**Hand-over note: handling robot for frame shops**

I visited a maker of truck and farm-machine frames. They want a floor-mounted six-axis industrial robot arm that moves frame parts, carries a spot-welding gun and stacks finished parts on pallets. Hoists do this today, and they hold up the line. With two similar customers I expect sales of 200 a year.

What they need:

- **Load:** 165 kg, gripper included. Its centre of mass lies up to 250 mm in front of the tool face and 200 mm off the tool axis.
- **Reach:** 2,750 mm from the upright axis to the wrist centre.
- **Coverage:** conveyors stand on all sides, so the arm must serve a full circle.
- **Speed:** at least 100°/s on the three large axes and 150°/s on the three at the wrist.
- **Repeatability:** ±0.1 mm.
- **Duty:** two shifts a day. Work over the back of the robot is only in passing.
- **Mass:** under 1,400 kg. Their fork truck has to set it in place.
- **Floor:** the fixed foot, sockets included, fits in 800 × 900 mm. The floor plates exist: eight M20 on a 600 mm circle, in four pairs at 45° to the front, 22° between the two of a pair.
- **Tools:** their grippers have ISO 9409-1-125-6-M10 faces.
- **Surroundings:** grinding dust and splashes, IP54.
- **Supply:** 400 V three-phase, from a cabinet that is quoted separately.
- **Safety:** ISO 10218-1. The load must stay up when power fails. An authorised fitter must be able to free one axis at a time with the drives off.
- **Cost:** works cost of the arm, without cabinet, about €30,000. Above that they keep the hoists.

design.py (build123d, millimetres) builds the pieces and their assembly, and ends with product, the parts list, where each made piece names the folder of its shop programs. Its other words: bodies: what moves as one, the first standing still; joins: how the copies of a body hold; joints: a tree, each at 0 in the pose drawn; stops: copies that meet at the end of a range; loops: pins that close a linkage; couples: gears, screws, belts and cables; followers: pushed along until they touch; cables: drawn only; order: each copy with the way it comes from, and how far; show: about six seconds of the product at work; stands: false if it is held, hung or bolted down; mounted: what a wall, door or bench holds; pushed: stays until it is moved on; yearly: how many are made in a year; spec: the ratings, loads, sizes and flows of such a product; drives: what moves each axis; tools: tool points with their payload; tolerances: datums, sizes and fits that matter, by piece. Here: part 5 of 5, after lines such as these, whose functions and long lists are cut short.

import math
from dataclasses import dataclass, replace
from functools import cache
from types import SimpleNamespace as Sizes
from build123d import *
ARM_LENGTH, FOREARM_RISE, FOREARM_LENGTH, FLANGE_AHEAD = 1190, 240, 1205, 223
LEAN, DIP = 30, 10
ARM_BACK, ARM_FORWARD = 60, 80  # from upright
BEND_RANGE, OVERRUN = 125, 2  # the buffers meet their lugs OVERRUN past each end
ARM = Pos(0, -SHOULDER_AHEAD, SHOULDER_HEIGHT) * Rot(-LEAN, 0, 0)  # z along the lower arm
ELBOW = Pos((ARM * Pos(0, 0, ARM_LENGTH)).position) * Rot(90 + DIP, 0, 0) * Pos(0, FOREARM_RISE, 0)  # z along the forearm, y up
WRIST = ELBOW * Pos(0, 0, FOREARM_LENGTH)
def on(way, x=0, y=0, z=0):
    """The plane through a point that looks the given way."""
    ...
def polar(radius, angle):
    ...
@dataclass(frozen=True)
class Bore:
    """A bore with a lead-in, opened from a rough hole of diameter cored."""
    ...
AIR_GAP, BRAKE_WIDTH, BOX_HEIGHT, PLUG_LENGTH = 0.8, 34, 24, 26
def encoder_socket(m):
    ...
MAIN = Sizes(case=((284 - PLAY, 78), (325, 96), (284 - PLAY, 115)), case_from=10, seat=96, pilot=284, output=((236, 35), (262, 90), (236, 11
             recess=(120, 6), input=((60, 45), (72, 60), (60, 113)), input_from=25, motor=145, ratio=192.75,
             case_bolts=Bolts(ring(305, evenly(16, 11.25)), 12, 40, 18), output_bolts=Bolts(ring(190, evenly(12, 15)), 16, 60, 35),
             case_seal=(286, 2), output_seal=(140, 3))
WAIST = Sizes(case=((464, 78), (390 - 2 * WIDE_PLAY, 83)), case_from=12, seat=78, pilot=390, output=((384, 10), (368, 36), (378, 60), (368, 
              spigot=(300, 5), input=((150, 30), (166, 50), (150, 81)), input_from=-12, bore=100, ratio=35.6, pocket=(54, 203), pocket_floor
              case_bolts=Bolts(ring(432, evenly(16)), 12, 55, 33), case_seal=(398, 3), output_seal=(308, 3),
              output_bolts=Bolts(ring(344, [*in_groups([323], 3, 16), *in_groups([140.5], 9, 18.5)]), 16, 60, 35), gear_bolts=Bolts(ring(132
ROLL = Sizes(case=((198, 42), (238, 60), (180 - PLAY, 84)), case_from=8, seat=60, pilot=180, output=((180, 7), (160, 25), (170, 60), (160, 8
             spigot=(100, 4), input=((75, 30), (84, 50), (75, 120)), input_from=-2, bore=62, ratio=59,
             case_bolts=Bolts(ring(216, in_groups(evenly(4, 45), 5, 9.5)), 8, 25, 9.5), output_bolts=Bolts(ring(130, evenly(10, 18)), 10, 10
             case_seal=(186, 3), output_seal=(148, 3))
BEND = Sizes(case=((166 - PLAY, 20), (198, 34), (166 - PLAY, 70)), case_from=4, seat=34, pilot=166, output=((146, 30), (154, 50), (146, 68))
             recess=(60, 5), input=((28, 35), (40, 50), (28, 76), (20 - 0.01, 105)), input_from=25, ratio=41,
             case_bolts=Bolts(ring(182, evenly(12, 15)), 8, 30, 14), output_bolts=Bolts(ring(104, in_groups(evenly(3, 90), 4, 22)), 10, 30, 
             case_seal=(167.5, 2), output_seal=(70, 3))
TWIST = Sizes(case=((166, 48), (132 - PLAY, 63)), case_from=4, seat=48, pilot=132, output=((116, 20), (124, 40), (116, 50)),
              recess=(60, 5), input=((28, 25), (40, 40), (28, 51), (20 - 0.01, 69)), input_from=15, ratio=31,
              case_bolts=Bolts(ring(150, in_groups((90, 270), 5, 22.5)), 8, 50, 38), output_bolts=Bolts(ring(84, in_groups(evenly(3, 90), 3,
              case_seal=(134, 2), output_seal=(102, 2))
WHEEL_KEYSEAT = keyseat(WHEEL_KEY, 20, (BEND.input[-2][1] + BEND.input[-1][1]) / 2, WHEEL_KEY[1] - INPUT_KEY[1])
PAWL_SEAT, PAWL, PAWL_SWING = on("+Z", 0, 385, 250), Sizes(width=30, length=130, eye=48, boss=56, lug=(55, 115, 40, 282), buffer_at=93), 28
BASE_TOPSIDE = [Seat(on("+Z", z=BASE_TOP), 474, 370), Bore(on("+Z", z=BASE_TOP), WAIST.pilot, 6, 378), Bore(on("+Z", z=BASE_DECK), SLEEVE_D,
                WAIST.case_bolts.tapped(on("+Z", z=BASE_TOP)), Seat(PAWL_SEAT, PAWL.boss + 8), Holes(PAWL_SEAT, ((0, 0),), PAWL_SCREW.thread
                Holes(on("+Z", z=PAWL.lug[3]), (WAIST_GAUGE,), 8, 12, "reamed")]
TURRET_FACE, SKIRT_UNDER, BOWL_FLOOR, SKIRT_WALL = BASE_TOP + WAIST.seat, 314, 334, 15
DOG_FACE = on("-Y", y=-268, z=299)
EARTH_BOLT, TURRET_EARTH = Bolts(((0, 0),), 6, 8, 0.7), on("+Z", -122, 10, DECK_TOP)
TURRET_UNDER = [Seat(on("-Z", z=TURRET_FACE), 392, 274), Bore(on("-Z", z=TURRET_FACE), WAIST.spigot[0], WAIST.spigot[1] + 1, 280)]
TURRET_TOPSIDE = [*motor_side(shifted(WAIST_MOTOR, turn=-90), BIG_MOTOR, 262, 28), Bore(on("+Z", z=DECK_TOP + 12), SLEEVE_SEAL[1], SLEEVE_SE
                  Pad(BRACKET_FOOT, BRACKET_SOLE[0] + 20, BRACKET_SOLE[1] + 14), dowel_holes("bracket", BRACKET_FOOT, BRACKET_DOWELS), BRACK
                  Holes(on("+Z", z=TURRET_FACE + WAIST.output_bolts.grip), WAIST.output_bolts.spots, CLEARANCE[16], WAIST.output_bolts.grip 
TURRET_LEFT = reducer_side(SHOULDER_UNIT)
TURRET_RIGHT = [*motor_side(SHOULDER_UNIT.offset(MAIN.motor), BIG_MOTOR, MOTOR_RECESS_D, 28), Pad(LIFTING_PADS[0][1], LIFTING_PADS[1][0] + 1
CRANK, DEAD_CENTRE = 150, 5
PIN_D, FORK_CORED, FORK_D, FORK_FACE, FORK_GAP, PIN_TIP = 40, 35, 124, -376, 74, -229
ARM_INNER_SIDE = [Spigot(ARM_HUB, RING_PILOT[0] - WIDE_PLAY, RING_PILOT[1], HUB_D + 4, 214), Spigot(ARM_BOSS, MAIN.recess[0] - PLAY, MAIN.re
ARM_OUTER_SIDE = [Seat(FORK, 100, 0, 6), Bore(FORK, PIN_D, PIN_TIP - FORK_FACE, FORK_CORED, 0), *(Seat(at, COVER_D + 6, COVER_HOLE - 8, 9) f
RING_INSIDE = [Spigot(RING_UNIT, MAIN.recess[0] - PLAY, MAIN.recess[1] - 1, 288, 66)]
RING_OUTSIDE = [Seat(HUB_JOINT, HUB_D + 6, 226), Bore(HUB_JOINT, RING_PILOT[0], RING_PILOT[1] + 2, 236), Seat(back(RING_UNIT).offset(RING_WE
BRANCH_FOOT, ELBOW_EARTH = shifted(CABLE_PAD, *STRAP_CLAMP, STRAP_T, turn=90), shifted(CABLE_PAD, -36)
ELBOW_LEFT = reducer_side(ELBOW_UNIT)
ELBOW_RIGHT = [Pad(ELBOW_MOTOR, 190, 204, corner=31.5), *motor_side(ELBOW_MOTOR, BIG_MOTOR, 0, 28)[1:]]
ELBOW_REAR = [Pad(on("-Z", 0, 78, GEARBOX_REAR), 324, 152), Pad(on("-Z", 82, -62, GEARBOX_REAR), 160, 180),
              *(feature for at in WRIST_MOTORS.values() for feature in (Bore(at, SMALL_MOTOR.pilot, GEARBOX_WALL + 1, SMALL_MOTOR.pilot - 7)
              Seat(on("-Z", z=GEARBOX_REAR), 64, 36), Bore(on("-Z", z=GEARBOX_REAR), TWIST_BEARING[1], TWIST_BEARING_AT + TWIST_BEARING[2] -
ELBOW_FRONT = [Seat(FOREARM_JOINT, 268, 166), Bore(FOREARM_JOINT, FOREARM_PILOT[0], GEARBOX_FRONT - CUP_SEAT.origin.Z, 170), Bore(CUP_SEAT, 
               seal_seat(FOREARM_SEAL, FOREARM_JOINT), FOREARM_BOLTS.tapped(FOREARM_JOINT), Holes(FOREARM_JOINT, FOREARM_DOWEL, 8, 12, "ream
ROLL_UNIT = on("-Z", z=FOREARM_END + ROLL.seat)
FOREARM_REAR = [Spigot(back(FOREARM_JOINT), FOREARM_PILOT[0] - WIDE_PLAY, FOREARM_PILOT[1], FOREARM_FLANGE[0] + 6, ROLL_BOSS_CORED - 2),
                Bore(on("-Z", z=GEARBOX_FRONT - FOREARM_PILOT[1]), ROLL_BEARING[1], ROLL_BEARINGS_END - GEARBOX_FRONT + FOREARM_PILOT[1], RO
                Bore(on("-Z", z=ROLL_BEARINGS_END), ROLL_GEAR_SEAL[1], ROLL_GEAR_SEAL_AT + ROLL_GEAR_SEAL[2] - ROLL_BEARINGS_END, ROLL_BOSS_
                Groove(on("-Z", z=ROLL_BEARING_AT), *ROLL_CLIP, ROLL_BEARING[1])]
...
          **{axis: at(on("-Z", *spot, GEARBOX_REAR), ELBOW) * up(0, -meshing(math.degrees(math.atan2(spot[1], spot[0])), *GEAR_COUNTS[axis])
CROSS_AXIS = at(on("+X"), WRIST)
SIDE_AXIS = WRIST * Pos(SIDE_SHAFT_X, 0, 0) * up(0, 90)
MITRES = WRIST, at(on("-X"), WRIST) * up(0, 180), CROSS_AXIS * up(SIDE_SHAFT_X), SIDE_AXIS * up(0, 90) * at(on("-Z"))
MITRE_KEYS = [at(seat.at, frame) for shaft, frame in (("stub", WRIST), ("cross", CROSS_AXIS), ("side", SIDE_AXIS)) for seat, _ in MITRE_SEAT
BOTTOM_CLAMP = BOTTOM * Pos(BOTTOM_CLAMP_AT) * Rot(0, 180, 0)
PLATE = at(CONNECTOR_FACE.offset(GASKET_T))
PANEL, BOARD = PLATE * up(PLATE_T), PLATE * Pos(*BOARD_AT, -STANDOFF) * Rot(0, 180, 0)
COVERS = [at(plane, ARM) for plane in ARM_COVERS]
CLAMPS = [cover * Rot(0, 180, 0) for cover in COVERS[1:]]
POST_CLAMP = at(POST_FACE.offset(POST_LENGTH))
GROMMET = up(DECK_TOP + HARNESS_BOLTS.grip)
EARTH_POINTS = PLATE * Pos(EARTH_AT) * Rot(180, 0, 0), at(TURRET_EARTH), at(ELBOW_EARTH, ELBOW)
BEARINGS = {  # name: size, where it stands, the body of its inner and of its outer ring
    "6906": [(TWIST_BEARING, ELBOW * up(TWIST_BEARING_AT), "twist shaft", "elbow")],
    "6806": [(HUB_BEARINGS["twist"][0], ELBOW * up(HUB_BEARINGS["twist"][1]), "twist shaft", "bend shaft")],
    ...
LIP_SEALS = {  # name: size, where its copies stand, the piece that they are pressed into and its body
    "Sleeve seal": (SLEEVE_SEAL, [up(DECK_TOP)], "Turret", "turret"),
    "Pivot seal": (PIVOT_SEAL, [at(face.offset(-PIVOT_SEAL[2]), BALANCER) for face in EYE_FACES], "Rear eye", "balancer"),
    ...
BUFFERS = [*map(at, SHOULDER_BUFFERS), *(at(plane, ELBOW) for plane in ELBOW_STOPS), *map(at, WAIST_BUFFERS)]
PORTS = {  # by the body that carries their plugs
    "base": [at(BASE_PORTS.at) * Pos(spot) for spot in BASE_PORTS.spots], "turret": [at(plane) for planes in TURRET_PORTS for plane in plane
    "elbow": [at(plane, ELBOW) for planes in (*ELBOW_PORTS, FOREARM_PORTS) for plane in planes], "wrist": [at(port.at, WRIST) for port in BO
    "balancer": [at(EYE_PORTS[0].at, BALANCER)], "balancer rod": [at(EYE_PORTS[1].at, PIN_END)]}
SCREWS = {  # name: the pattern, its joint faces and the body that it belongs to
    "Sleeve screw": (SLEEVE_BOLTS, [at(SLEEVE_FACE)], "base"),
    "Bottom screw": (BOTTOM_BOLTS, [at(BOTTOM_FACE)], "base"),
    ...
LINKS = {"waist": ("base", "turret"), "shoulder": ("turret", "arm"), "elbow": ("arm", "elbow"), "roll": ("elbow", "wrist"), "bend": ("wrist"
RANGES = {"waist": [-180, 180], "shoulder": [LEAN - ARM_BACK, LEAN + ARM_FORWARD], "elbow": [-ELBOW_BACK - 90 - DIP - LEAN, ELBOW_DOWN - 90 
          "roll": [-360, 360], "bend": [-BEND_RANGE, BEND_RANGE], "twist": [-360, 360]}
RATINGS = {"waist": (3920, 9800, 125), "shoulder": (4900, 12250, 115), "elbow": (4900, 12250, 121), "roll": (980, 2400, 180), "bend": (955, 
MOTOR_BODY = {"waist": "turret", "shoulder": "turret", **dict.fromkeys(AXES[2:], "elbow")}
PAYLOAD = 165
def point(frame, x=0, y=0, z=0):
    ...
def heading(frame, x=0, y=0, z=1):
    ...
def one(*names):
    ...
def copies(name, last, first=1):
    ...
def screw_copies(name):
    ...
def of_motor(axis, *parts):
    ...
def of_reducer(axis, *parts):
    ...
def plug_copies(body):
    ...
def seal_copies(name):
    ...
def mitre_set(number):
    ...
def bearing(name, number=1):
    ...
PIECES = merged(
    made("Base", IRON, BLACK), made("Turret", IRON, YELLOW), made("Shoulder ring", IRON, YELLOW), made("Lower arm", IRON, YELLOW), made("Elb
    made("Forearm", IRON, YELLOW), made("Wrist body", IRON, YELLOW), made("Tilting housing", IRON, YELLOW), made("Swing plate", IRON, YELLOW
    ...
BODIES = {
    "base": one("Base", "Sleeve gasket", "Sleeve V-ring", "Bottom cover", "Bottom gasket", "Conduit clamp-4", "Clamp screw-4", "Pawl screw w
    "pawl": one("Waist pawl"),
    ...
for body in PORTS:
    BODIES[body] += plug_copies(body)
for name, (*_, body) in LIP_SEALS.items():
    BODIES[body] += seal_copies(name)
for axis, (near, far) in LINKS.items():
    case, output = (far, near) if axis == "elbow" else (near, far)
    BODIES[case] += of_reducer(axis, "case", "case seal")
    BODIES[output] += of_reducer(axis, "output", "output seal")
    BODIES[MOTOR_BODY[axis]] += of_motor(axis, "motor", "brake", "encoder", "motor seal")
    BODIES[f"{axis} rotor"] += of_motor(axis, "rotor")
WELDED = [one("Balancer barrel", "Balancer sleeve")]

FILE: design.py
for axis in WRIST_AXES:
    ends = copies(f"{axis.capitalize()} spline end", 2)
    BODIES[f"{axis} shaft"] += ends
    WELDED += [one(end, f"{axis.capitalize()} drive tube") for end in ends]
for name, (_, _, body) in SCREWS.items():
    BODIES[body] += screw_copies(name)
for name, places in BEARINGS.items():
    for number, (_, _, *bodies) in enumerate(places, 1):
        for body, copy in zip(bodies, bearing(name, number)):
            BODIES[body].append(copy)

PRESSED = [
    ("Harness grommet", "Harness plate"), ("End cap", "Elbow housing"), ("Twist gear plug", "Twist gear"), ("Guide bush", "Balancer gland"), ("Forearm dowel", "Elbow housing"), ("Cover dowel", "Tilting housing"),
    ("Swing bush-1", "Tilting housing"), ("Swing bush-2", "Tilting housing"), ("Bracket dowel", "Turret"), ("Bracket diamond pin", "Turret"), ("Trunnion V-ring", "Trunnion"), ("Sleeve V-ring", "Cable sleeve"),
    *((copy, seat) for name, (_, _, seat, _) in LIP_SEALS.items() for copy in seal_copies(name)),
    *((copy, eye) for eye, name in (("Rear eye", "Pivot needle bearing"), ("Rod eye", "Eye needle bearing")) for copy in copies(name, 2)),
    ("Bearing 6906 inner", "Twist gear"), ("Bearing 6806 inner", "Twist gear"), ("Bearing 6910 inner", "Bend gear"), ("Bearing 6810 inner", "Bend gear"),
    ("Bearing 6914 inner-1", "Roll gear"), ("Bearing 6914 inner-2", "Roll gear"), ("Bearing 6912 inner", "Trunnion"),
    *((copy, "Bend pinion shaft") for copy in ("Bearing 6908 inner-1", "Bearing 6908 inner-2", "Bevel pinion", "Nose needle bearing", "Bevel key")),
    ("Bearing 6002 inner-1", "Twist pinion shaft"), ("Bearing 30202 inner-1", "Cross shaft"), ("Bearing 30202 inner-2", "Cross shaft"),
    ("Bearing 6002 inner-2", "Side gear shaft"), ("Bearing 6902 inner", "Side gear shaft"), ("Wheel key", "Bend reducer input"),
    *zip(copies("Mitre key", 4), ("Twist pinion shaft", "Cross shaft", "Cross shaft", "Side gear shaft"))]


def hinge(name, on_body, moves, frame, **more):
    return {"name": name, "type": "hinge", "on": on_body, "moves": moves, "at": point(frame), "axis": heading(frame), **more}


def couple(follows, drive, ratio, between, unit=False):
    return {"follows": follows, "drive": drive, "ratio": ratio, "between": one(*between), **({"unit": True} if unit else {})}


def balancer_reach(forward):
    """From the balancer's pivot to the arm's pin, along and across the line through the shoulder, when the arm leans forward by that angle."""
    along, across = polar(CRANK, forward + DEAD_CENTRE)
    return BALANCER_SPAN + along, across


def balancer_swing(forward):
    """How far the balancer has swung from where it is drawn."""
    now, drawn = (math.degrees(math.atan2(across, along)) for along, across in map(balancer_reach, (forward, -LEAN)))
    return round(now - drawn, 2)


def balancer_stroke(forward):
    return round(math.hypot(*balancer_reach(forward)) - BALANCER_LENGTH, 1)


AXIS_FRAMES = {**CASES, "waist": up(TURRET_FACE), "roll": ELBOW * up(ROLL_UNIT.origin.Z), "twist": WRIST * up(TWIST_UNIT.origin.Z)}
JOINTS = [
    *(hinge(axis, *LINKS[axis], AXIS_FRAMES[axis], range=RANGES[axis]) for axis in AXES),
    *(hinge(f"{axis} rotor", MOTOR_BODY[axis], f"{axis} rotor", ROTORS[axis]) for axis in AXES),
    *(hinge(f"{axis} shaft", "elbow", f"{axis} shaft", ELBOW * up(GEAR_BEARINGS[axis][1])) for axis in WRIST_AXES),
    hinge("waist gear", "turret", "waist gear", up(WAIST_INPUT_TOP)), hinge("bend input", "wrist", "bend input", CASES["bend"] * up(BEND.input[1][1])),
    hinge("cross shaft", "wrist", "cross shaft", CROSS_AXIS * up(MITRE_BACK)), hinge("side shaft", "tilt", "side shaft", SIDE_AXIS * up(SIDE_BEARING_AT)),
    hinge("twist input", "tilt", "twist input", CASES["twist"] * up(TWIST.input[0][1])),
    hinge("balancer swing", "turret", "balancer", at(on("+X"), BALANCER), range=[balancer_swing(-ARM_BACK - OVERRUN), balancer_swing(ARM_FORWARD + OVERRUN)]),
    hinge("waist pawl", "base", "pawl", at(PAWL_SEAT), range=[-PAWL_SWING, PAWL_SWING]),
    # The gas spring pushes this slide out. With the payload, the shoulder's drive is left with 4990 N m at most in front of the robot (rated 4900), or 5390 with the load 250 out from the flange (motor 5400);
    # stretched over backward it is 5680, for a short time only. Without gas the load is 10 290 N m, which the brake's 13 900 hold
    {"name": "balancer stroke", "type": "slide", "on": "balancer", "moves": "balancer rod", "at": point(BALANCER, z=BARREL_END), "axis": heading(BALANCER), "range": [balancer_stroke(ARM_FORWARD + OVERRUN), balancer_stroke(-DEAD_CENTRE) + 1]}]
COUPLES = [
    couple("waist gear", "waist", WAIST.ratio, of_reducer("waist", "input", "output"), True),
    couple("waist rotor", "waist gear", -WAIST_GEAR_TEETH.count / WAIST_PINION_TEETH.count, ("Waist pinion", "Centre gear")),
    couple("shoulder rotor", "shoulder", MAIN.ratio, of_reducer("shoulder", "input", "output"), True),
    couple("elbow rotor", "elbow", -MAIN.ratio, of_reducer("elbow", "input", "output"), True),
    couple("roll shaft", "roll", ROLL.ratio, of_reducer("roll", "input", "output"), True),
    couple("bend input", "bend", BEND.ratio, of_reducer("bend", "input", "output"), True),
    couple("bend shaft", "bend input", -BEND_WHEEL.r / BEND_PINION.r, ("Bevel pinion", "Bevel wheel")),
    couple("twist input", "twist", -TWIST.ratio, of_reducer("twist", "input", "output"), True),
    couple("side shaft", "twist input", FLANGE_TEETH.count / SIDE_TEETH.count, ("Side gear shaft", "Twist input gear")),
    couple("cross shaft", "side shaft", 1, ("Mitre gear-3", "Mitre gear-4")),
    couple("twist shaft", "cross shaft", 1, ("Mitre gear-1", "Mitre gear-2")),
    *(couple(f"{axis} rotor", f"{axis} shaft", GEAR_COUNTS[axis][0] / GEAR_COUNTS[axis][1], (f"{axis.capitalize()} pinion", f"{axis.capitalize()} gear")) for axis in WRIST_AXES)]
COUPLED_WITH = {"bend": {"with": "roll"}, "twist": {"with": "bend"}}
DRIVES = [{"joint": axis, "by": of_motor(axis, "motor", "rotor"), **dict(zip(("rated", "peak", "speed"), RATINGS[axis])), "brake": True, **COUPLED_WITH.get(axis, {})} for axis in AXES]


# ---------------------------------------------------------------- sizes that are held closely
def fit(feature):
    grade, (letter, level) = 7 if feature.d < 150 else 8, ("H", -min(feature.depth / 2, 20)) if isinstance(feature, Bore) else ("h", feature.height / 2)
    return {"at": point(at(feature.at), feature.d / 2, 0, level), "size": f"{letter}{grade}"}


def registers(*features, placed=(), zone=0.05, pins=None):
    """The first pilot and the face beside it are the datums. placed: seats that set a gear mesh, within that zone; pins: holes for a pair of dowels."""
    held = [*map(fit, features), *({**fit(feature), "position": zone} for feature in placed)]
    held += [{"at": point(at(pins.at), *spot, -pins.depth / 2), "size": "H7", "position": 0.03} for spot in pins.spots] if pins else []
    return {"general": "ISO 2768-mK", "datums": [point(at(features[0].at), features[0].d / 2 + 3), held[0]["at"]], "features": held}


def turned_fits(shape, outside=(), inside=(), grades=("js6", "H7")):
    """The seats of a lathe piece, by their nominal diameters."""
    held = [{"at": [0, -d / 2, round(to - min(2, (to - since) / 2), 3)], "size": grade} for steps, sizes, grade in zip((shape.outside, shape.inside), (outside, inside), grades)
            for (d, to), since in zip(steps, (shape.start, *(to for _, to in steps))) if round(d) in sizes]
    return {"general": "ISO 2768-mK", "features": held}


TOLERANCES = {
    "Base": registers(BASE_TOPSIDE[1]), "Shoulder ring": registers(RING_INSIDE[0], RING_OUTSIDE[1]),
    "Turret": registers(TURRET_UNDER[1], TURRET_LEFT[1], TURRET_RIGHT[1], TURRET_TOPSIDE[3], placed=TURRET_TOPSIDE[1:2], zone=0.1),
    "Lower arm": registers(*ARM_INNER_SIDE, ARM_OUTER_SIDE[1]), "Balancer bracket": registers(BRACKET_CUTS[1][1]),
    "Elbow housing": registers(ELBOW_FRONT[1], ELBOW_LEFT[1], ELBOW_RIGHT[1], placed=[cut for cut in ELBOW_REAR if isinstance(cut, Bore)], zone=0.1),
    "Forearm": registers(*FOREARM_REAR[:3], *FOREARM_FRONT[1:]),
    "Wrist body": registers(BODY_LEFT[1], BODY_REAR[1], placed=(BODY_REAR[2], BODY_RIGHT[1])),
    "Tilting housing": registers(TILT_LEFT[2], placed=(TILT_TOPSIDE[1], TILT_TOPSIDE[3]), pins=TILT_LEFT[3]), "Swing plate": registers(SWING_INSIDE[0], pins=SWING_INSIDE[2]),
    "Gear cover": registers(GEAR_COVER_UNDER[0], placed=GEAR_COVER_UNDER[1:2]), "Rear eye": registers(PIVOT_CUTS[0][1]), "Rod eye": registers(EYE_CUTS[0][1]),
    "Tool flange": turned_fits(TOOL_FLANGE, (60, 160), (80,), ("h8", "H7")), "Bearing cup": turned_fits(BEARING_CUP, (200,), (72,), ("h7", "H7")),
    "Bearing cartridge": turned_fits(CARTRIDGE, (72,), (62,), ("js7", "H7")), "Trunnion": turned_fits(TRUNNION, (50, 60), (35,)),
    **{f"{axis.capitalize()} gear": turned_fits(wrist_gear(axis), GEAR_BEARINGS[axis][0][:1], [size[1] for size, _ in HUB_BEARINGS.values()]) for axis in WRIST_AXES},
    "Bend pinion shaft": turned_fits(BEND_SHAFT, (30, 40, 50), (21, 32)), "Twist pinion shaft": turned_fits(TWIST_STUB, (15, 20)),
    "Cross shaft": turned_fits(CROSS_SHAFT, (15,)), "Side gear shaft": turned_fits(SIDE_SHAFT, (15,)),
    "Fork pin": turned_fits(FORK_PIN, (PIN_D,)), "Pivot pin": turned_fits(PIVOT_PIN, (PIVOT_BEARING[0], PIVOT_STEP))}


# ---------------------------------------------------------------- order of assembly
def put(names, frame=WORLD, travel=0):
    """One step: the copies come in along a frame's z, from its + side if travel is positive."""
    names = [names] if isinstance(names, str) else names
    step = {"put": [name if name[0] == "@" else one(name)[0] for name in names]}
    return {**step, "from": heading(frame, z=math.copysign(1, travel)), "travel": abs(travel)} if travel else step


def screw_in(name, clear=40):
    bolts, joints, _ = SCREWS[name]
    return put(screw_copies(name), joints[0], bolts.length + clear)


def screw_round(name):
    """Screws that stand round a link go in a quarter at a time."""
    step = screw_in(name)
    count = len(step["put"]) // 4
    return [{**step, "put": step["put"][k * count:(k + 1) * count]} for k in range(4)]


def group(name, *steps):
    return {"group": name, "steps": list(steps)}


def reducer(axis):
    return of_reducer(axis, "case", "output", "input")


def motor_group(axis, *end):
    """A motor on the bench, with its seal and what its shaft carries."""
    return group(f"{axis} motor", put(of_motor(axis, "motor", "rotor", "brake", "encoder")), put(of_motor(axis, "motor seal"), MOTORS[axis], -100), *(put(name, MOTORS[axis], -110) for name in end))


def mitre_on(number, *spacer):
    """A mitre gear goes on its shaft with its shim and key, and its washer and screw hold it."""
    shim, key, gear, *end = mitre_set(number)
    return [put(shim, MITRES[number - 1], 20), put(key, MITRE_KEYS[number - 1], 8), *(put(name, MITRES[number - 1], 22) for name in (gear, *spacer, *end))]


def plugs(body, first=0, last=None):
    return [put(name, place, 20) for name, place in list(zip(plug_copies(body), PORTS[body]))[first:last]]


def buffers(*numbers):
    return [put(f"Stop buffer-{k}", BUFFERS[k - 1], 20) for k in numbers]


def earthed(number):
    return [put(name, EARTH_POINTS[number], 20) for name in (f"Earth toothed washer-{number + 1}", f"Link earth screw-{number}")]


def drive_shaft(axis, travel):
    name = axis.capitalize()
    return [group(f"{axis} shaft", put(f"{name} drive tube"), put(f"{name} spline end-1", ELBOW, -30), put(f"{name} spline end-2", ELBOW, 30)), put(f"@{axis} shaft", ELBOW, travel)]


def main_reducer(axis):
    name = axis.capitalize()
    return [put(of_reducer(axis, "case seal"), CASES[axis], -120), put(reducer(axis), CASES[axis], -160), screw_in(f"{name} case screw"), put(of_reducer(axis, "output seal"), CASES[axis], -20),
            motor_group(axis), put(f"@{axis} motor", MOTORS[axis], 200), screw_in(f"{name} motor screw")]


ACROSS = at(on("+X"))
ORDER = [
    put("Base"), put(plug_copies("base"), WORLD, -230), put("Sleeve gasket", WORLD, -220), put("Cable sleeve", WORLD, -440), screw_in("Sleeve screw"),
    group("bottom cover", put("Bottom cover"), put("Conduit clamp-4", WORLD, 20), put("Clamp screw-4", WORLD, -30)), put("Bottom gasket", WORLD, -30), put("@bottom cover", WORLD, -100), screw_in("Bottom screw"),
    *buffers(5, 6), put("Waist pawl", WORLD, 50), put("Pawl screw with thread lock", WORLD, 50),
    put("Waist case seal", WORLD, 200), put(reducer("waist"), WORLD, 200), screw_in("Waist case screw"),
    put("Centre gear", WORLD, 120), screw_in("Centre gear screw"), put("Waist output seal", WORLD, 120), put("Turret", WORLD, 140), *({**screw_in("Turret screw", 130), "put": [copy]} for copy in screw_copies("Turret screw")), put("Sleeve seal", WORLD, 50),
    *plugs("turret"), *buffers(1, 2), put("Waist dog", at(DOG_FACE), 40), screw_in("Dog screw"), *earthed(1), put("Clamp post", POST_CLAMP, 20), put("Conduit clamp-3", POST_CLAMP, 20),
    put("Sleeve V-ring", WORLD, 20), put(copies("Harness spacer", 2), WORLD, 60), put("Harness plate", WORLD, 60), screw_in("Harness screw"), put("Harness grommet", WORLD, 30),
    motor_group("waist", "Waist pinion", "Waist pinion washer", "Waist pinion screw with thread lock"), put("@waist motor", WORLD, 130), screw_in("Waist motor screw"),
    *main_reducer("shoulder"), put("Shoulder ring", ACROSS, -80), screw_in("Shoulder ring screw"), put("Lower arm", ACROSS, -80), screw_in("Arm hub screw"),
    put(["Bracket dowel", "Bracket diamond pin"], WORLD, 30), put("Balancer bracket", WORLD, 60), screw_in("Bracket screw"),
    group("balancer",
          group("piston rod", put("Balancer gland"), put("Guide bush", BALANCER, -50), put("Rod wiper", BALANCER, 20), put("Balancer rod", BALANCER, 260), put("Piston", BALANCER, -50), put("Gas spring stud", BALANCER, -30)),
          put("Balancer sleeve"), put("Balancer barrel", BALANCER, 40), put("@piston rod", BALANCER, 120), put(["Gas spring cylinder", "Gas spring rod"], BALANCER, -320), put("Rear eye", BALANCER, -40), screw_in("Balancer cap screw"),
          put("Rod eye", BALANCER, 50), put(["Pivot needle bearing-1", "Eye needle bearing-1"], ACROSS, -40), put(["Pivot needle bearing-2", "Eye needle bearing-2"], ACROSS, 40),
          put(["Pivot seal-1", "Eye seal-1"], ACROSS, 20), put(["Pivot seal-2", "Eye seal-2"], ACROSS, -20), put("Balancer breather", at(BREATHER_PORT, BALANCER), 20),
          *plugs("balancer"), *plugs("balancer rod"), put("Gas spring set screw with thread lock", at(KEEPER_AT, BALANCER), 45), put("Charge port plug", at(CHARGE_PORT, BALANCER), 20)),
    {"put": ["@balancer"], "turn": {"at": point(PIN_END), "axis": [1, 0, 0], "angle": 14}, "path": [[0, 270, 0], [-220, 0, 0]]},
    put("Pivot pin", ACROSS, -170), put("Pivot cap", ACROSS, 30), screw_in("Pivot screw"), put("Fork pin", ACROSS, -170), screw_in("Fork pin screw with thread lock"),
    group("elbow",
          put("Elbow housing"), *plugs("elbow", last=4), *buffers(3, 4), *earthed(2),
          group("strap", put("Harness strap"), put("Branch clamp", ACROSS, 30), put("Clamp screw-3", ACROSS, -30)), put("@strap", ACROSS, 30), screw_in("Strap screw"),
          group("twist gear", put("Twist gear"), put("Twist gear plug", ELBOW, -20), put(bearing("6806"), ELBOW, 30)),
          put(bearing("6906"), ELBOW, -30), put("@twist gear", ELBOW, 170), put("Twist gear circlip", ELBOW, -20), put("End cap", ELBOW, -20),
          group("bend gear", group("bend hub", put("Bend gear"), put("Twist hub seal", ELBOW, -50)), put("Bearing cup"), put(bearing("6910"), ELBOW, 100), put("Cup circlip", ELBOW, 90),
                put("@bend hub", ELBOW, -70), put("Bend hub spacer", ELBOW, 90), put(bearing("6810"), ELBOW, 70), put("Bend gear circlip", ELBOW, 60)),
          put("@bend gear", ELBOW, 130), screw_in("Cup screw"),
          group("forearm", group("roll gear", put("Roll gear"), put("Bend hub seal", ELBOW, -40), put(bearing("6914"), ELBOW, 60), put(bearing("6914", 2), ELBOW, 40), put("Roll gear circlip", ELBOW, 30)),
                put("Forearm"), *plugs("elbow", 4), put("Roll input rear seal", ELBOW, 70), put("Roll hub seal", ELBOW, -70), put("@roll gear", ELBOW, -70), put("Forearm circlip", ELBOW, -20)),
          put("Forearm dowel", ELBOW, 30), put("Forearm seal", ELBOW, 30), put("@forearm", ELBOW, 110), *screw_round("Forearm screw"),
          *main_reducer("elbow")),
    put("@elbow", ACROSS, 80), screw_in("Elbow output screw"),
    *drive_shaft("twist", 870), *drive_shaft("bend", 960), *drive_shaft("roll", 880),
    group("wrist",
          put("Wrist body"),
          group("cartridge",
                put("Bearing cartridge"), put(bearing("6908", 1), WRIST, -70), put(bearing("6908", 2), WRIST, 20), put("Bend pinion shaft", WRIST, -190), put("Cartridge seal", WRIST, -40), put("Bevel key", WRIST * Rot(0, 90, 0), 20),
                put("Bevel pinion", WRIST, 40), put("Bevel set screw with thread lock", at(SET_SCREW_THREAD.at, WRIST), 20), put("Nose needle bearing", WRIST, 20),
                group("twist pinion shaft", put("Twist pinion shaft"), put("Twist shaft seal", WRIST, 140), put(bearing("6002", 1), WRIST, 130)),
                put("@twist pinion shaft", WRIST, -210),  # the outer ring slides into its seat; a sleeve over the shaft's socket drives the seal home by its rim
                put("Thrust bearing", WRIST, 30), *mitre_on(1, "Twist shaft spacer")),
          put("Cartridge shim", WRIST, -30), put("@cartridge", WRIST, -220), screw_in("Cartridge screw with thread lock"),
          group("trunnion",
                group("cross shaft", put("Cross shaft"), put(bearing("30202", 2), CROSS_AXIS, 40), put("Cross shaft spacer", CROSS_AXIS, -40), *mitre_on(3)),
                put("Trunnion"), put("Trunnion seal", CROSS_AXIS, -20), put("@cross shaft", CROSS_AXIS, 70), put(bearing("30202", 1), CROSS_AXIS, -40), *mitre_on(2)),
          put("@trunnion", CROSS_AXIS, 50), screw_in("Trunnion screw with thread lock"), put("Trunnion V-ring", CROSS_AXIS, 40), put(bearing("6912"), CROSS_AXIS, 40),
          group("bend reducer", put(reducer("bend")), put("Bend case seal", CROSS_AXIS, 90), put("Wheel shim", CROSS_AXIS, 40), put("Wheel key", at(WHEEL_KEYSEAT.at, CASES["bend"]), 8),
                put("Bevel wheel", CROSS_AXIS, 40), put("Input washer-1", CROSS_AXIS, 10), put("Input screw with thread lock-1", CROSS_AXIS, 30)),
          put("@bend reducer", CROSS_AXIS, -100), screw_in("Bend case screw"), put("Bend output seal", CROSS_AXIS, -20),
          group("side shaft", put("Side gear shaft"), put(bearing("6002", 2), WRIST, -40), put("Mitre shim-4", WRIST, -20), put("Mitre key-4", MITRE_KEYS[3], 8), put(bearing("6902"), WRIST, 20)),
          group("tilting housing", put("Tilting housing"), put("Cover dowel", WRIST, 20), put(copies("Swing bush", 2), CROSS_AXIS, -30), put("@side shaft", WRIST, 140),
                *({"put": [name], "path": [[-22 * c for c in heading(WRIST)], [90, 0, 0]]} for name in mitre_set(4)[2:])),
          put("@tilting housing", CROSS_AXIS, 60), put("Swing plate", CROSS_AXIS, -50), screw_in("Bend output screw"), screw_in("Swing bush screw"), screw_in("Swing plate screw"),
          put("Side gasket", CROSS_AXIS, 20), put("Side cover", CROSS_AXIS, 20), screw_in("Side cover screw"), *plugs("wrist"), *plugs("tilt"),
          put("Gear cover", WRIST, 30), screw_in("Gear cover screw"),
          group("twist reducer", put(reducer("twist")), put("Twist case seal", WRIST, -40), put("Twist input gear", WRIST, -30), put("Input washer-2", WRIST, -20), put("Input screw with thread lock-2", WRIST, -30)),

          put("@twist reducer", WRIST, 50), screw_in("Twist case screw"), put("Twist output seal", WRIST, 20), put("Tool flange", WRIST, 20), screw_in("Flange screw"),
          group("roll reducer", put(reducer("roll")), put("Roll input front seal", WRIST, 20)),
          put("Roll output seal", WRIST, -20), put("@roll reducer", WRIST, -30), screw_in("Wrist body screw"), put("Roll case seal", WRIST, -80)),
    put("@wrist", WRIST, 180), *screw_round("Roll case screw"),  # the three gears still turn freely, so that the splines find their sockets
    motor_group("roll", "Roll pinion", "Pinion washer-1", "Long pinion screw with thread lock"), put("@roll motor", ELBOW, -130),
    motor_group("bend", "Bend pinion", "Pinion washer-2", "Pinion screw with thread lock-1"), put("@bend motor", ELBOW, -130),
    motor_group("twist", "Twist pinion", "Pinion washer-3", "Pinion screw with thread lock-2"), put("@twist motor", ELBOW, -130), screw_in("Wrist motor screw"),
    *(step for k, cover in enumerate(COVERS[1:], 1) for step in (
        group(f"cover {k}", put(f"Clamp cover-{k}"), put(f"Conduit clamp-{k}", cover, -20), put(f"Clamp screw-{k}", cover, 30)), put(f"@cover {k}", cover, 80))),
    put("Access cover", ACROSS, -20), put(copies("Arm cover screw", 12), ACROSS, -20),
    group("connector plate",
          put("Connector plate"), put(["Power connector", "Signal connector"], PLATE, 30), screw_in("Connector screw"), put(copies("Brake release button", len(BUTTONS)), PLATE, 30), put(copies("Button nut", len(BUTTONS)), PLATE, -30),
          put("Brake key switch", PLATE, 40), put("Key switch nut", PLATE, -40), put("Earth screw", PLATE, 20), put("Earth toothed washer", PLATE, -20), put("Earth nut", PLATE, -20), put(copies("Board spacer", 4), PLATE, -20), put(copies("Spacer screw", 4), PLATE, 20),
          put("Service board", PLATE, -20), put(copies("Board screw", 4), PLATE, -20)),
    put("Plate gasket", PLATE, 20), put("@connector plate", PLATE, 70), screw_in("Plate screw")]

# ---------------------------------------------------------------- harness
FRAMES = {"base": WORLD, "turret": WORLD, "arm": ARM, "elbow": ELBOW}


def route(body, *stations, frame=None):
    """Places on a cable's way, each a point and a direction in the body's own frame."""
    frame = frame or FRAMES[body]
    return [[body, point(frame, *spot), heading(frame, *way)] for spot, way in stations]


def cable(d, through, finish="black rubber"):
    return {"d": d, "finish": finish, "through": through}


def from_connector(number, spot, way=(0, 0, -1)):
    return route("base", ((CONNECTORS[number][0] + spot[0], CONNECTORS[number][1] + spot[1], -CONNECTOR.insert[2]), way), frame=PANEL)


# Three clamps hold the conduit. It passes outside the sweep of the balancer's fork and rod, and turns with the arm only near the shoulder's axis.
# It bows freely over the elbow, where the roll and bend leads leave it; a fourth clamp holds its branch on the far side
CONDUIT = [
    *route("turret", ((120, -150, 612), (1, -1.2, 0))), *route("turret", ((0, 0, CLAMP.height), (0, 1, 0)), frame=POST_CLAMP),
    *route("turret", ((86, -487, 540), (-1, -1, 0)), ((-90, -570, 552), (-1, -0.25, 0.12)), ((-302, -626, 594), (-1, 0, 0.35)), ((-424, -540, 664), (-0.3, 1, 0.55))),
    *route("arm", ((-392, 6, 34), (0.4, 0.65, 1)), ((-369, 36, 97), (0.35, 0.3, 1)), ((-337, 31, 213), (0.1, -0.3, 1))),
    *(station for clamp in CLAMPS for station in route("arm", ((0, 0, CLAMP.height), (0, 1, 0)), frame=clamp)),
    *route("arm", ((-346, 0, ARM_LENGTH - 70), (-0.03, -0.1, 1)), ((-358, -45, ARM_LENGTH + 134), (0, -0.2, 1))),
    *route("elbow", ((-282, 118, -131), (0.7, 1, 0)), ((-165, 205, -135), (1, 0.42, 0)))]
BRANCH = [CONDUIT[-1], *route("elbow", ((-40, 244, -125), (1, 0.05, 0)), ((22, 236, -122), (1, -0.35, 0)))]
FAR_SIDE = [*BRANCH[1:], *route("elbow", ((146, 152, -138), (0.75, -1, 0))), *route("elbow", ((0, 0, BRANCH_CLAMP.height), (0, 1, 0)), frame=at(BRANCH_FOOT, ELBOW))]
TO_CONDUIT = route("turret", ((22, -48, 560), (0.55, -0.7, 0.7)))
BEHIND_MOTOR = route("turret", ((40, 140, 620), (0.6, 1, 0.3)), ((200, 205, 625), (1, -0.1, -0.1)))
LEAD_WAYS = {  # from the top of the cable sleeve on: the way that a motor's two leads share, then the power lead's, then the encoder's
    "waist": (BEHIND_MOTOR, route("turret", ((348, 115, 590), (0, -1, -0.1))), route("turret", ((285, 110, 650), (0, -1, 0)))),
    "shoulder": (TO_CONDUIT + CONDUIT[:2] + route("turret", ((134, -472, 586), (-0.1, -1, 0.7))), route("turret", ((150, -546, 692), (0.25, 0, 1))), route("turret", ((160, -505, 680), (0.5, 0, 1)), ((216, -482, 738), (1, 0.4, 0.7)))),
    "elbow": (TO_CONDUIT + CONDUIT + FAR_SIDE + route("elbow", ((184, -40, -176), (-0.3, -1, -0.7))), route("elbow", ((116, -178, -205), (-0.3, -1, 0.1))), route("elbow", ((176, -180, -160), (0, -1, 0.5)))),
    "roll": (TO_CONDUIT + CONDUIT, route("elbow", ((-114, 224, -120), (1, 0.1, 0.1))), route("elbow", ((-100, 196, -154), (1, -0.8, -0.1)))),
    "bend": (TO_CONDUIT + CONDUIT + BRANCH[1:], [], route("elbow", ((64, 190, -152), (0.4, -1, -0.2)))),
    "twist": (TO_CONDUIT + CONDUIT + FAR_SIDE, route("elbow", ((226, -40, -120), (0.15, -1, 0))), route("elbow", ((184, -26, -152), (-0.3, -1, -0.2))))}


SLACK_LOOP = route("base", ((-110, 80, 60), (-0.7, -1, 0)), ((-110, -70, 64), (0.7, -1, 0.1)), ((-10, -95, 85), (1, 0.7, 0.5)))


def through_sleeve(x, y):
    """From a clamp on the bottom cover, round a slack loop and up through the hollow waist to the grommet: 800 mm take the half turn each way."""
    top = GROMMET.position.Z
    return [*route("base", ((0, 0, CLAMP.height), (0, 1, 0)), frame=BOTTOM_CLAMP), *SLACK_LOOP, *route("base", ((x, y, CABLE_SLEEVE.start - 8), (0, 0, 1))),
            *route("turret", *(((x, y, z), (0, 0, 1)) for z in (top - GROMMET_DEPTH - 4, top + 8)))]


def at_earth(body, number, way):
    """The ring terminal on an earth screw, which a lead leaves (way 1) or comes to (way -1)."""
    return route(body, ((0, 0, EARTH_BOLT.grip + EARTH_BOLT.size), (0, 0, way)), frame=EARTH_POINTS[number])


def lead(axis, kind):
    """A motor's power (kind 0) or encoder lead (kind 1), from its connector through the cable sleeve to its plug."""
    m, k = MOTOR_SIZES[axis], AXES.index(axis)
    plug = (0, m.frame / 2 - 2 + BOX_HEIGHT + PLUG_LENGTH, m.plug_at) if kind == 0 else tuple(encoder_socket(m).origin)
    return cable(LEAD_SIZES[kind][k], [*from_connector(kind, (8.5 * (-1) ** k, 18 * (k // 2 - 1))), *through_sleeve(*LEAD_SPOTS[kind][k]),
                                       *LEAD_WAYS[axis][0], *LEAD_WAYS[axis][1 + kind], *route(MOTOR_BODY[axis], (plug, (0, -1, 0)), frame=MOTORS[axis])])


def to_board(d, number, spot, plug):
    return cable(d, [*from_connector(number, spot), *route("base", ((plug[0] + 40, plug[1], 50), (-1, 0, 0)), ((*plug, BOARD_T), (0, 0, -1)), frame=BOARD)], "grey rubber")


# The cabinet holds the controller, six servo drives, the 24 V supply and the two-channel stop circuit, which cuts the drives' torque and lets the brakes fall in. Its cables end at the two connectors.
# 400 V three-phase from each drive, which is fused in the cabinet, through a module of the power connector (40 A a pole):
#   waist, shoulder, elbow: 5.5 kW, 22 A rated and 50 A for a second at most, lead of 12 (4 x 4 mm2, a brake pair, a thermistor pair)
#   roll, bend, twist: 2.3 kW, 7 A rated and 18 A peak, lead of 9 (4 x 1.5 mm2, a brake pair, a thermistor pair)
# 24 V, 6 A from the cabinet's six brake outputs, through the power connector and each motor's lead: 1.05 A for a main brake, 0.75 A for a wrist brake
# 24 V, 6 A service supply, through the signal connector to the service board: while the key switch is held turned, each button feeds one brake's pair, past a fuse and a diode of its own
#   a suppressor across each coil clamps it at some 40 V, so that the brake falls in at once
# 5 V, 1 A and the data pairs from the drives, through the signal connector: a shielded lead of 6 to each encoder
# 3.6 V, 1 mA from the cell on the service board, past a diode and a resistor, to the signal connector's backup pins: it keeps the encoders' turn counts
# Earth: from the power connector to the earth screws of base, turret and elbow housing, and to each motor in its lead
CABLES = [
    cable(CONDUIT_D, CONDUIT, "#2b2b2d plastic"), cable(BRANCH_D, [BRANCH[0], *FAR_SIDE], "#2b2b2d plastic"), cable(BRANCH_D, lead("shoulder", 0)["through"][-4:], "#2b2b2d plastic"),
    *(lead(axis, kind) for axis in AXES for kind in (0, 1)),
    to_board(5, 1, (8, -35), BOARD_PLUGS["supply"]), to_board(4, 1, (8, 35), BOARD_PLUGS["encoders"]), *(to_board(4, 0, (5 * k - 12.5, 35), plug) for k, plug in enumerate(BRAKE_PLUGS)),
    *(cable(EARTH_LEAD, through, "green rubber") for through in (
        [*from_connector(0, (-8, -35)), *at_earth("base", 0, -1)],
        [*at_earth("base", 0, 1), *through_sleeve(0, 0), *route("turret", ((-60, 5, 492), (-1, 0, 0))), *at_earth("turret", 1, -1)],
        [*at_earth("turret", 1, 1), *route("turret", ((-70, -10, 510), (1, -0.3, 0.5))), *TO_CONDUIT, *CONDUIT, *FAR_SIDE, *route("elbow", ((194, -22, -70), (0, -0.2, 1)), ((186, -26, 30), (-0.1, 0, 1))), *at_earth("elbow", 2, -1)])),
    *(cable(2, [*route("base", ((u + side, v, -BUTTON_LENGTH - 5), (0, 0, -1)), ((u + side, v, -PLATE_T - STANDOFF), (0, 0, -1)), frame=PANEL)], "red rubber") for u, v in BUTTONS for side in BUTTON_TAGS),
    *(cable(2, route("base", ((KEY_AT[0] + side, KEY_AT[1], -KEY_LENGTH - 5), (0, 0.6, -1)), ((BOARD_AT[0] - KEY_PADS[0] + side, KEY_PADS[1], -PLATE_T - STANDOFF), (0, 0.6, -1)), frame=PANEL), "red rubber") for side in BUTTON_TAGS)]

product = {
    "name": "Six-axis industrial robot arm, 165 kg",
    "yearly": 200,
    "pieces": PIECES,
    "bodies": BODIES,
    "joins": [*([*one(*pair), "press"] for pair in PRESSED), *([*pair, "weld"] for pair in WELDED)],
    "joints": JOINTS,
    "couples": COUPLES,
    "followers": [{"joint": "waist pawl", "between": one("Waist pawl", "Waist dog"), "pushed": True}],
    "stops": [{"joint": "waist pawl", "at": way * PAWL_SWING, "between": one("Waist pawl", f"Stop buffer-{number}")} for way, number in ((1, 5), (-1, 6))],
    "loops": [{"between": ["balancer rod", "arm"], "at": point(PIN_END), "axis": [1, 0, 0]}],
    "drives": DRIVES,
    "tools": [{"on": "Tool flange-1", "at": point(WRIST, z=FLANGE_AHEAD), "payload_kg": PAYLOAD}],
    "cables": CABLES,
    "tolerances": TOLERANCES,
    "order": ORDER,
    "show": [
        {"move": {"waist": -60, "shoulder": 70, "elbow": -20, "bend": 30}, "seconds": 1.4},
        {"move": {"shoulder": 25, "elbow": -45, "bend": 100, "twist": 90}, "seconds": 1.0},
        {"move": {"waist": 125, "roll": 90, "twist": -120}, "seconds": 1.6},
        {"move": {"shoulder": 65, "elbow": -30, "roll": 0, "bend": 45}, "seconds": 1.0},
        {"move": dict.fromkeys(AXES, 0), "seconds": 1.4}],
    "stands": False,
    "mounted": ["Base-1"],
    "spec": {"grams": 1200000, "volts": 400, "ip": 54, "mates": [["Tool flange-1", "PCD 125"]],
             "loads": [{"on": pin, "newtons": 41000, "way": heading(BALANCER, z=way), "at": point(eye)} for pin, eye, way in (("Pivot pin-1", BALANCER, -1), ("Fork pin-1", PIN_END, 1))]},
}
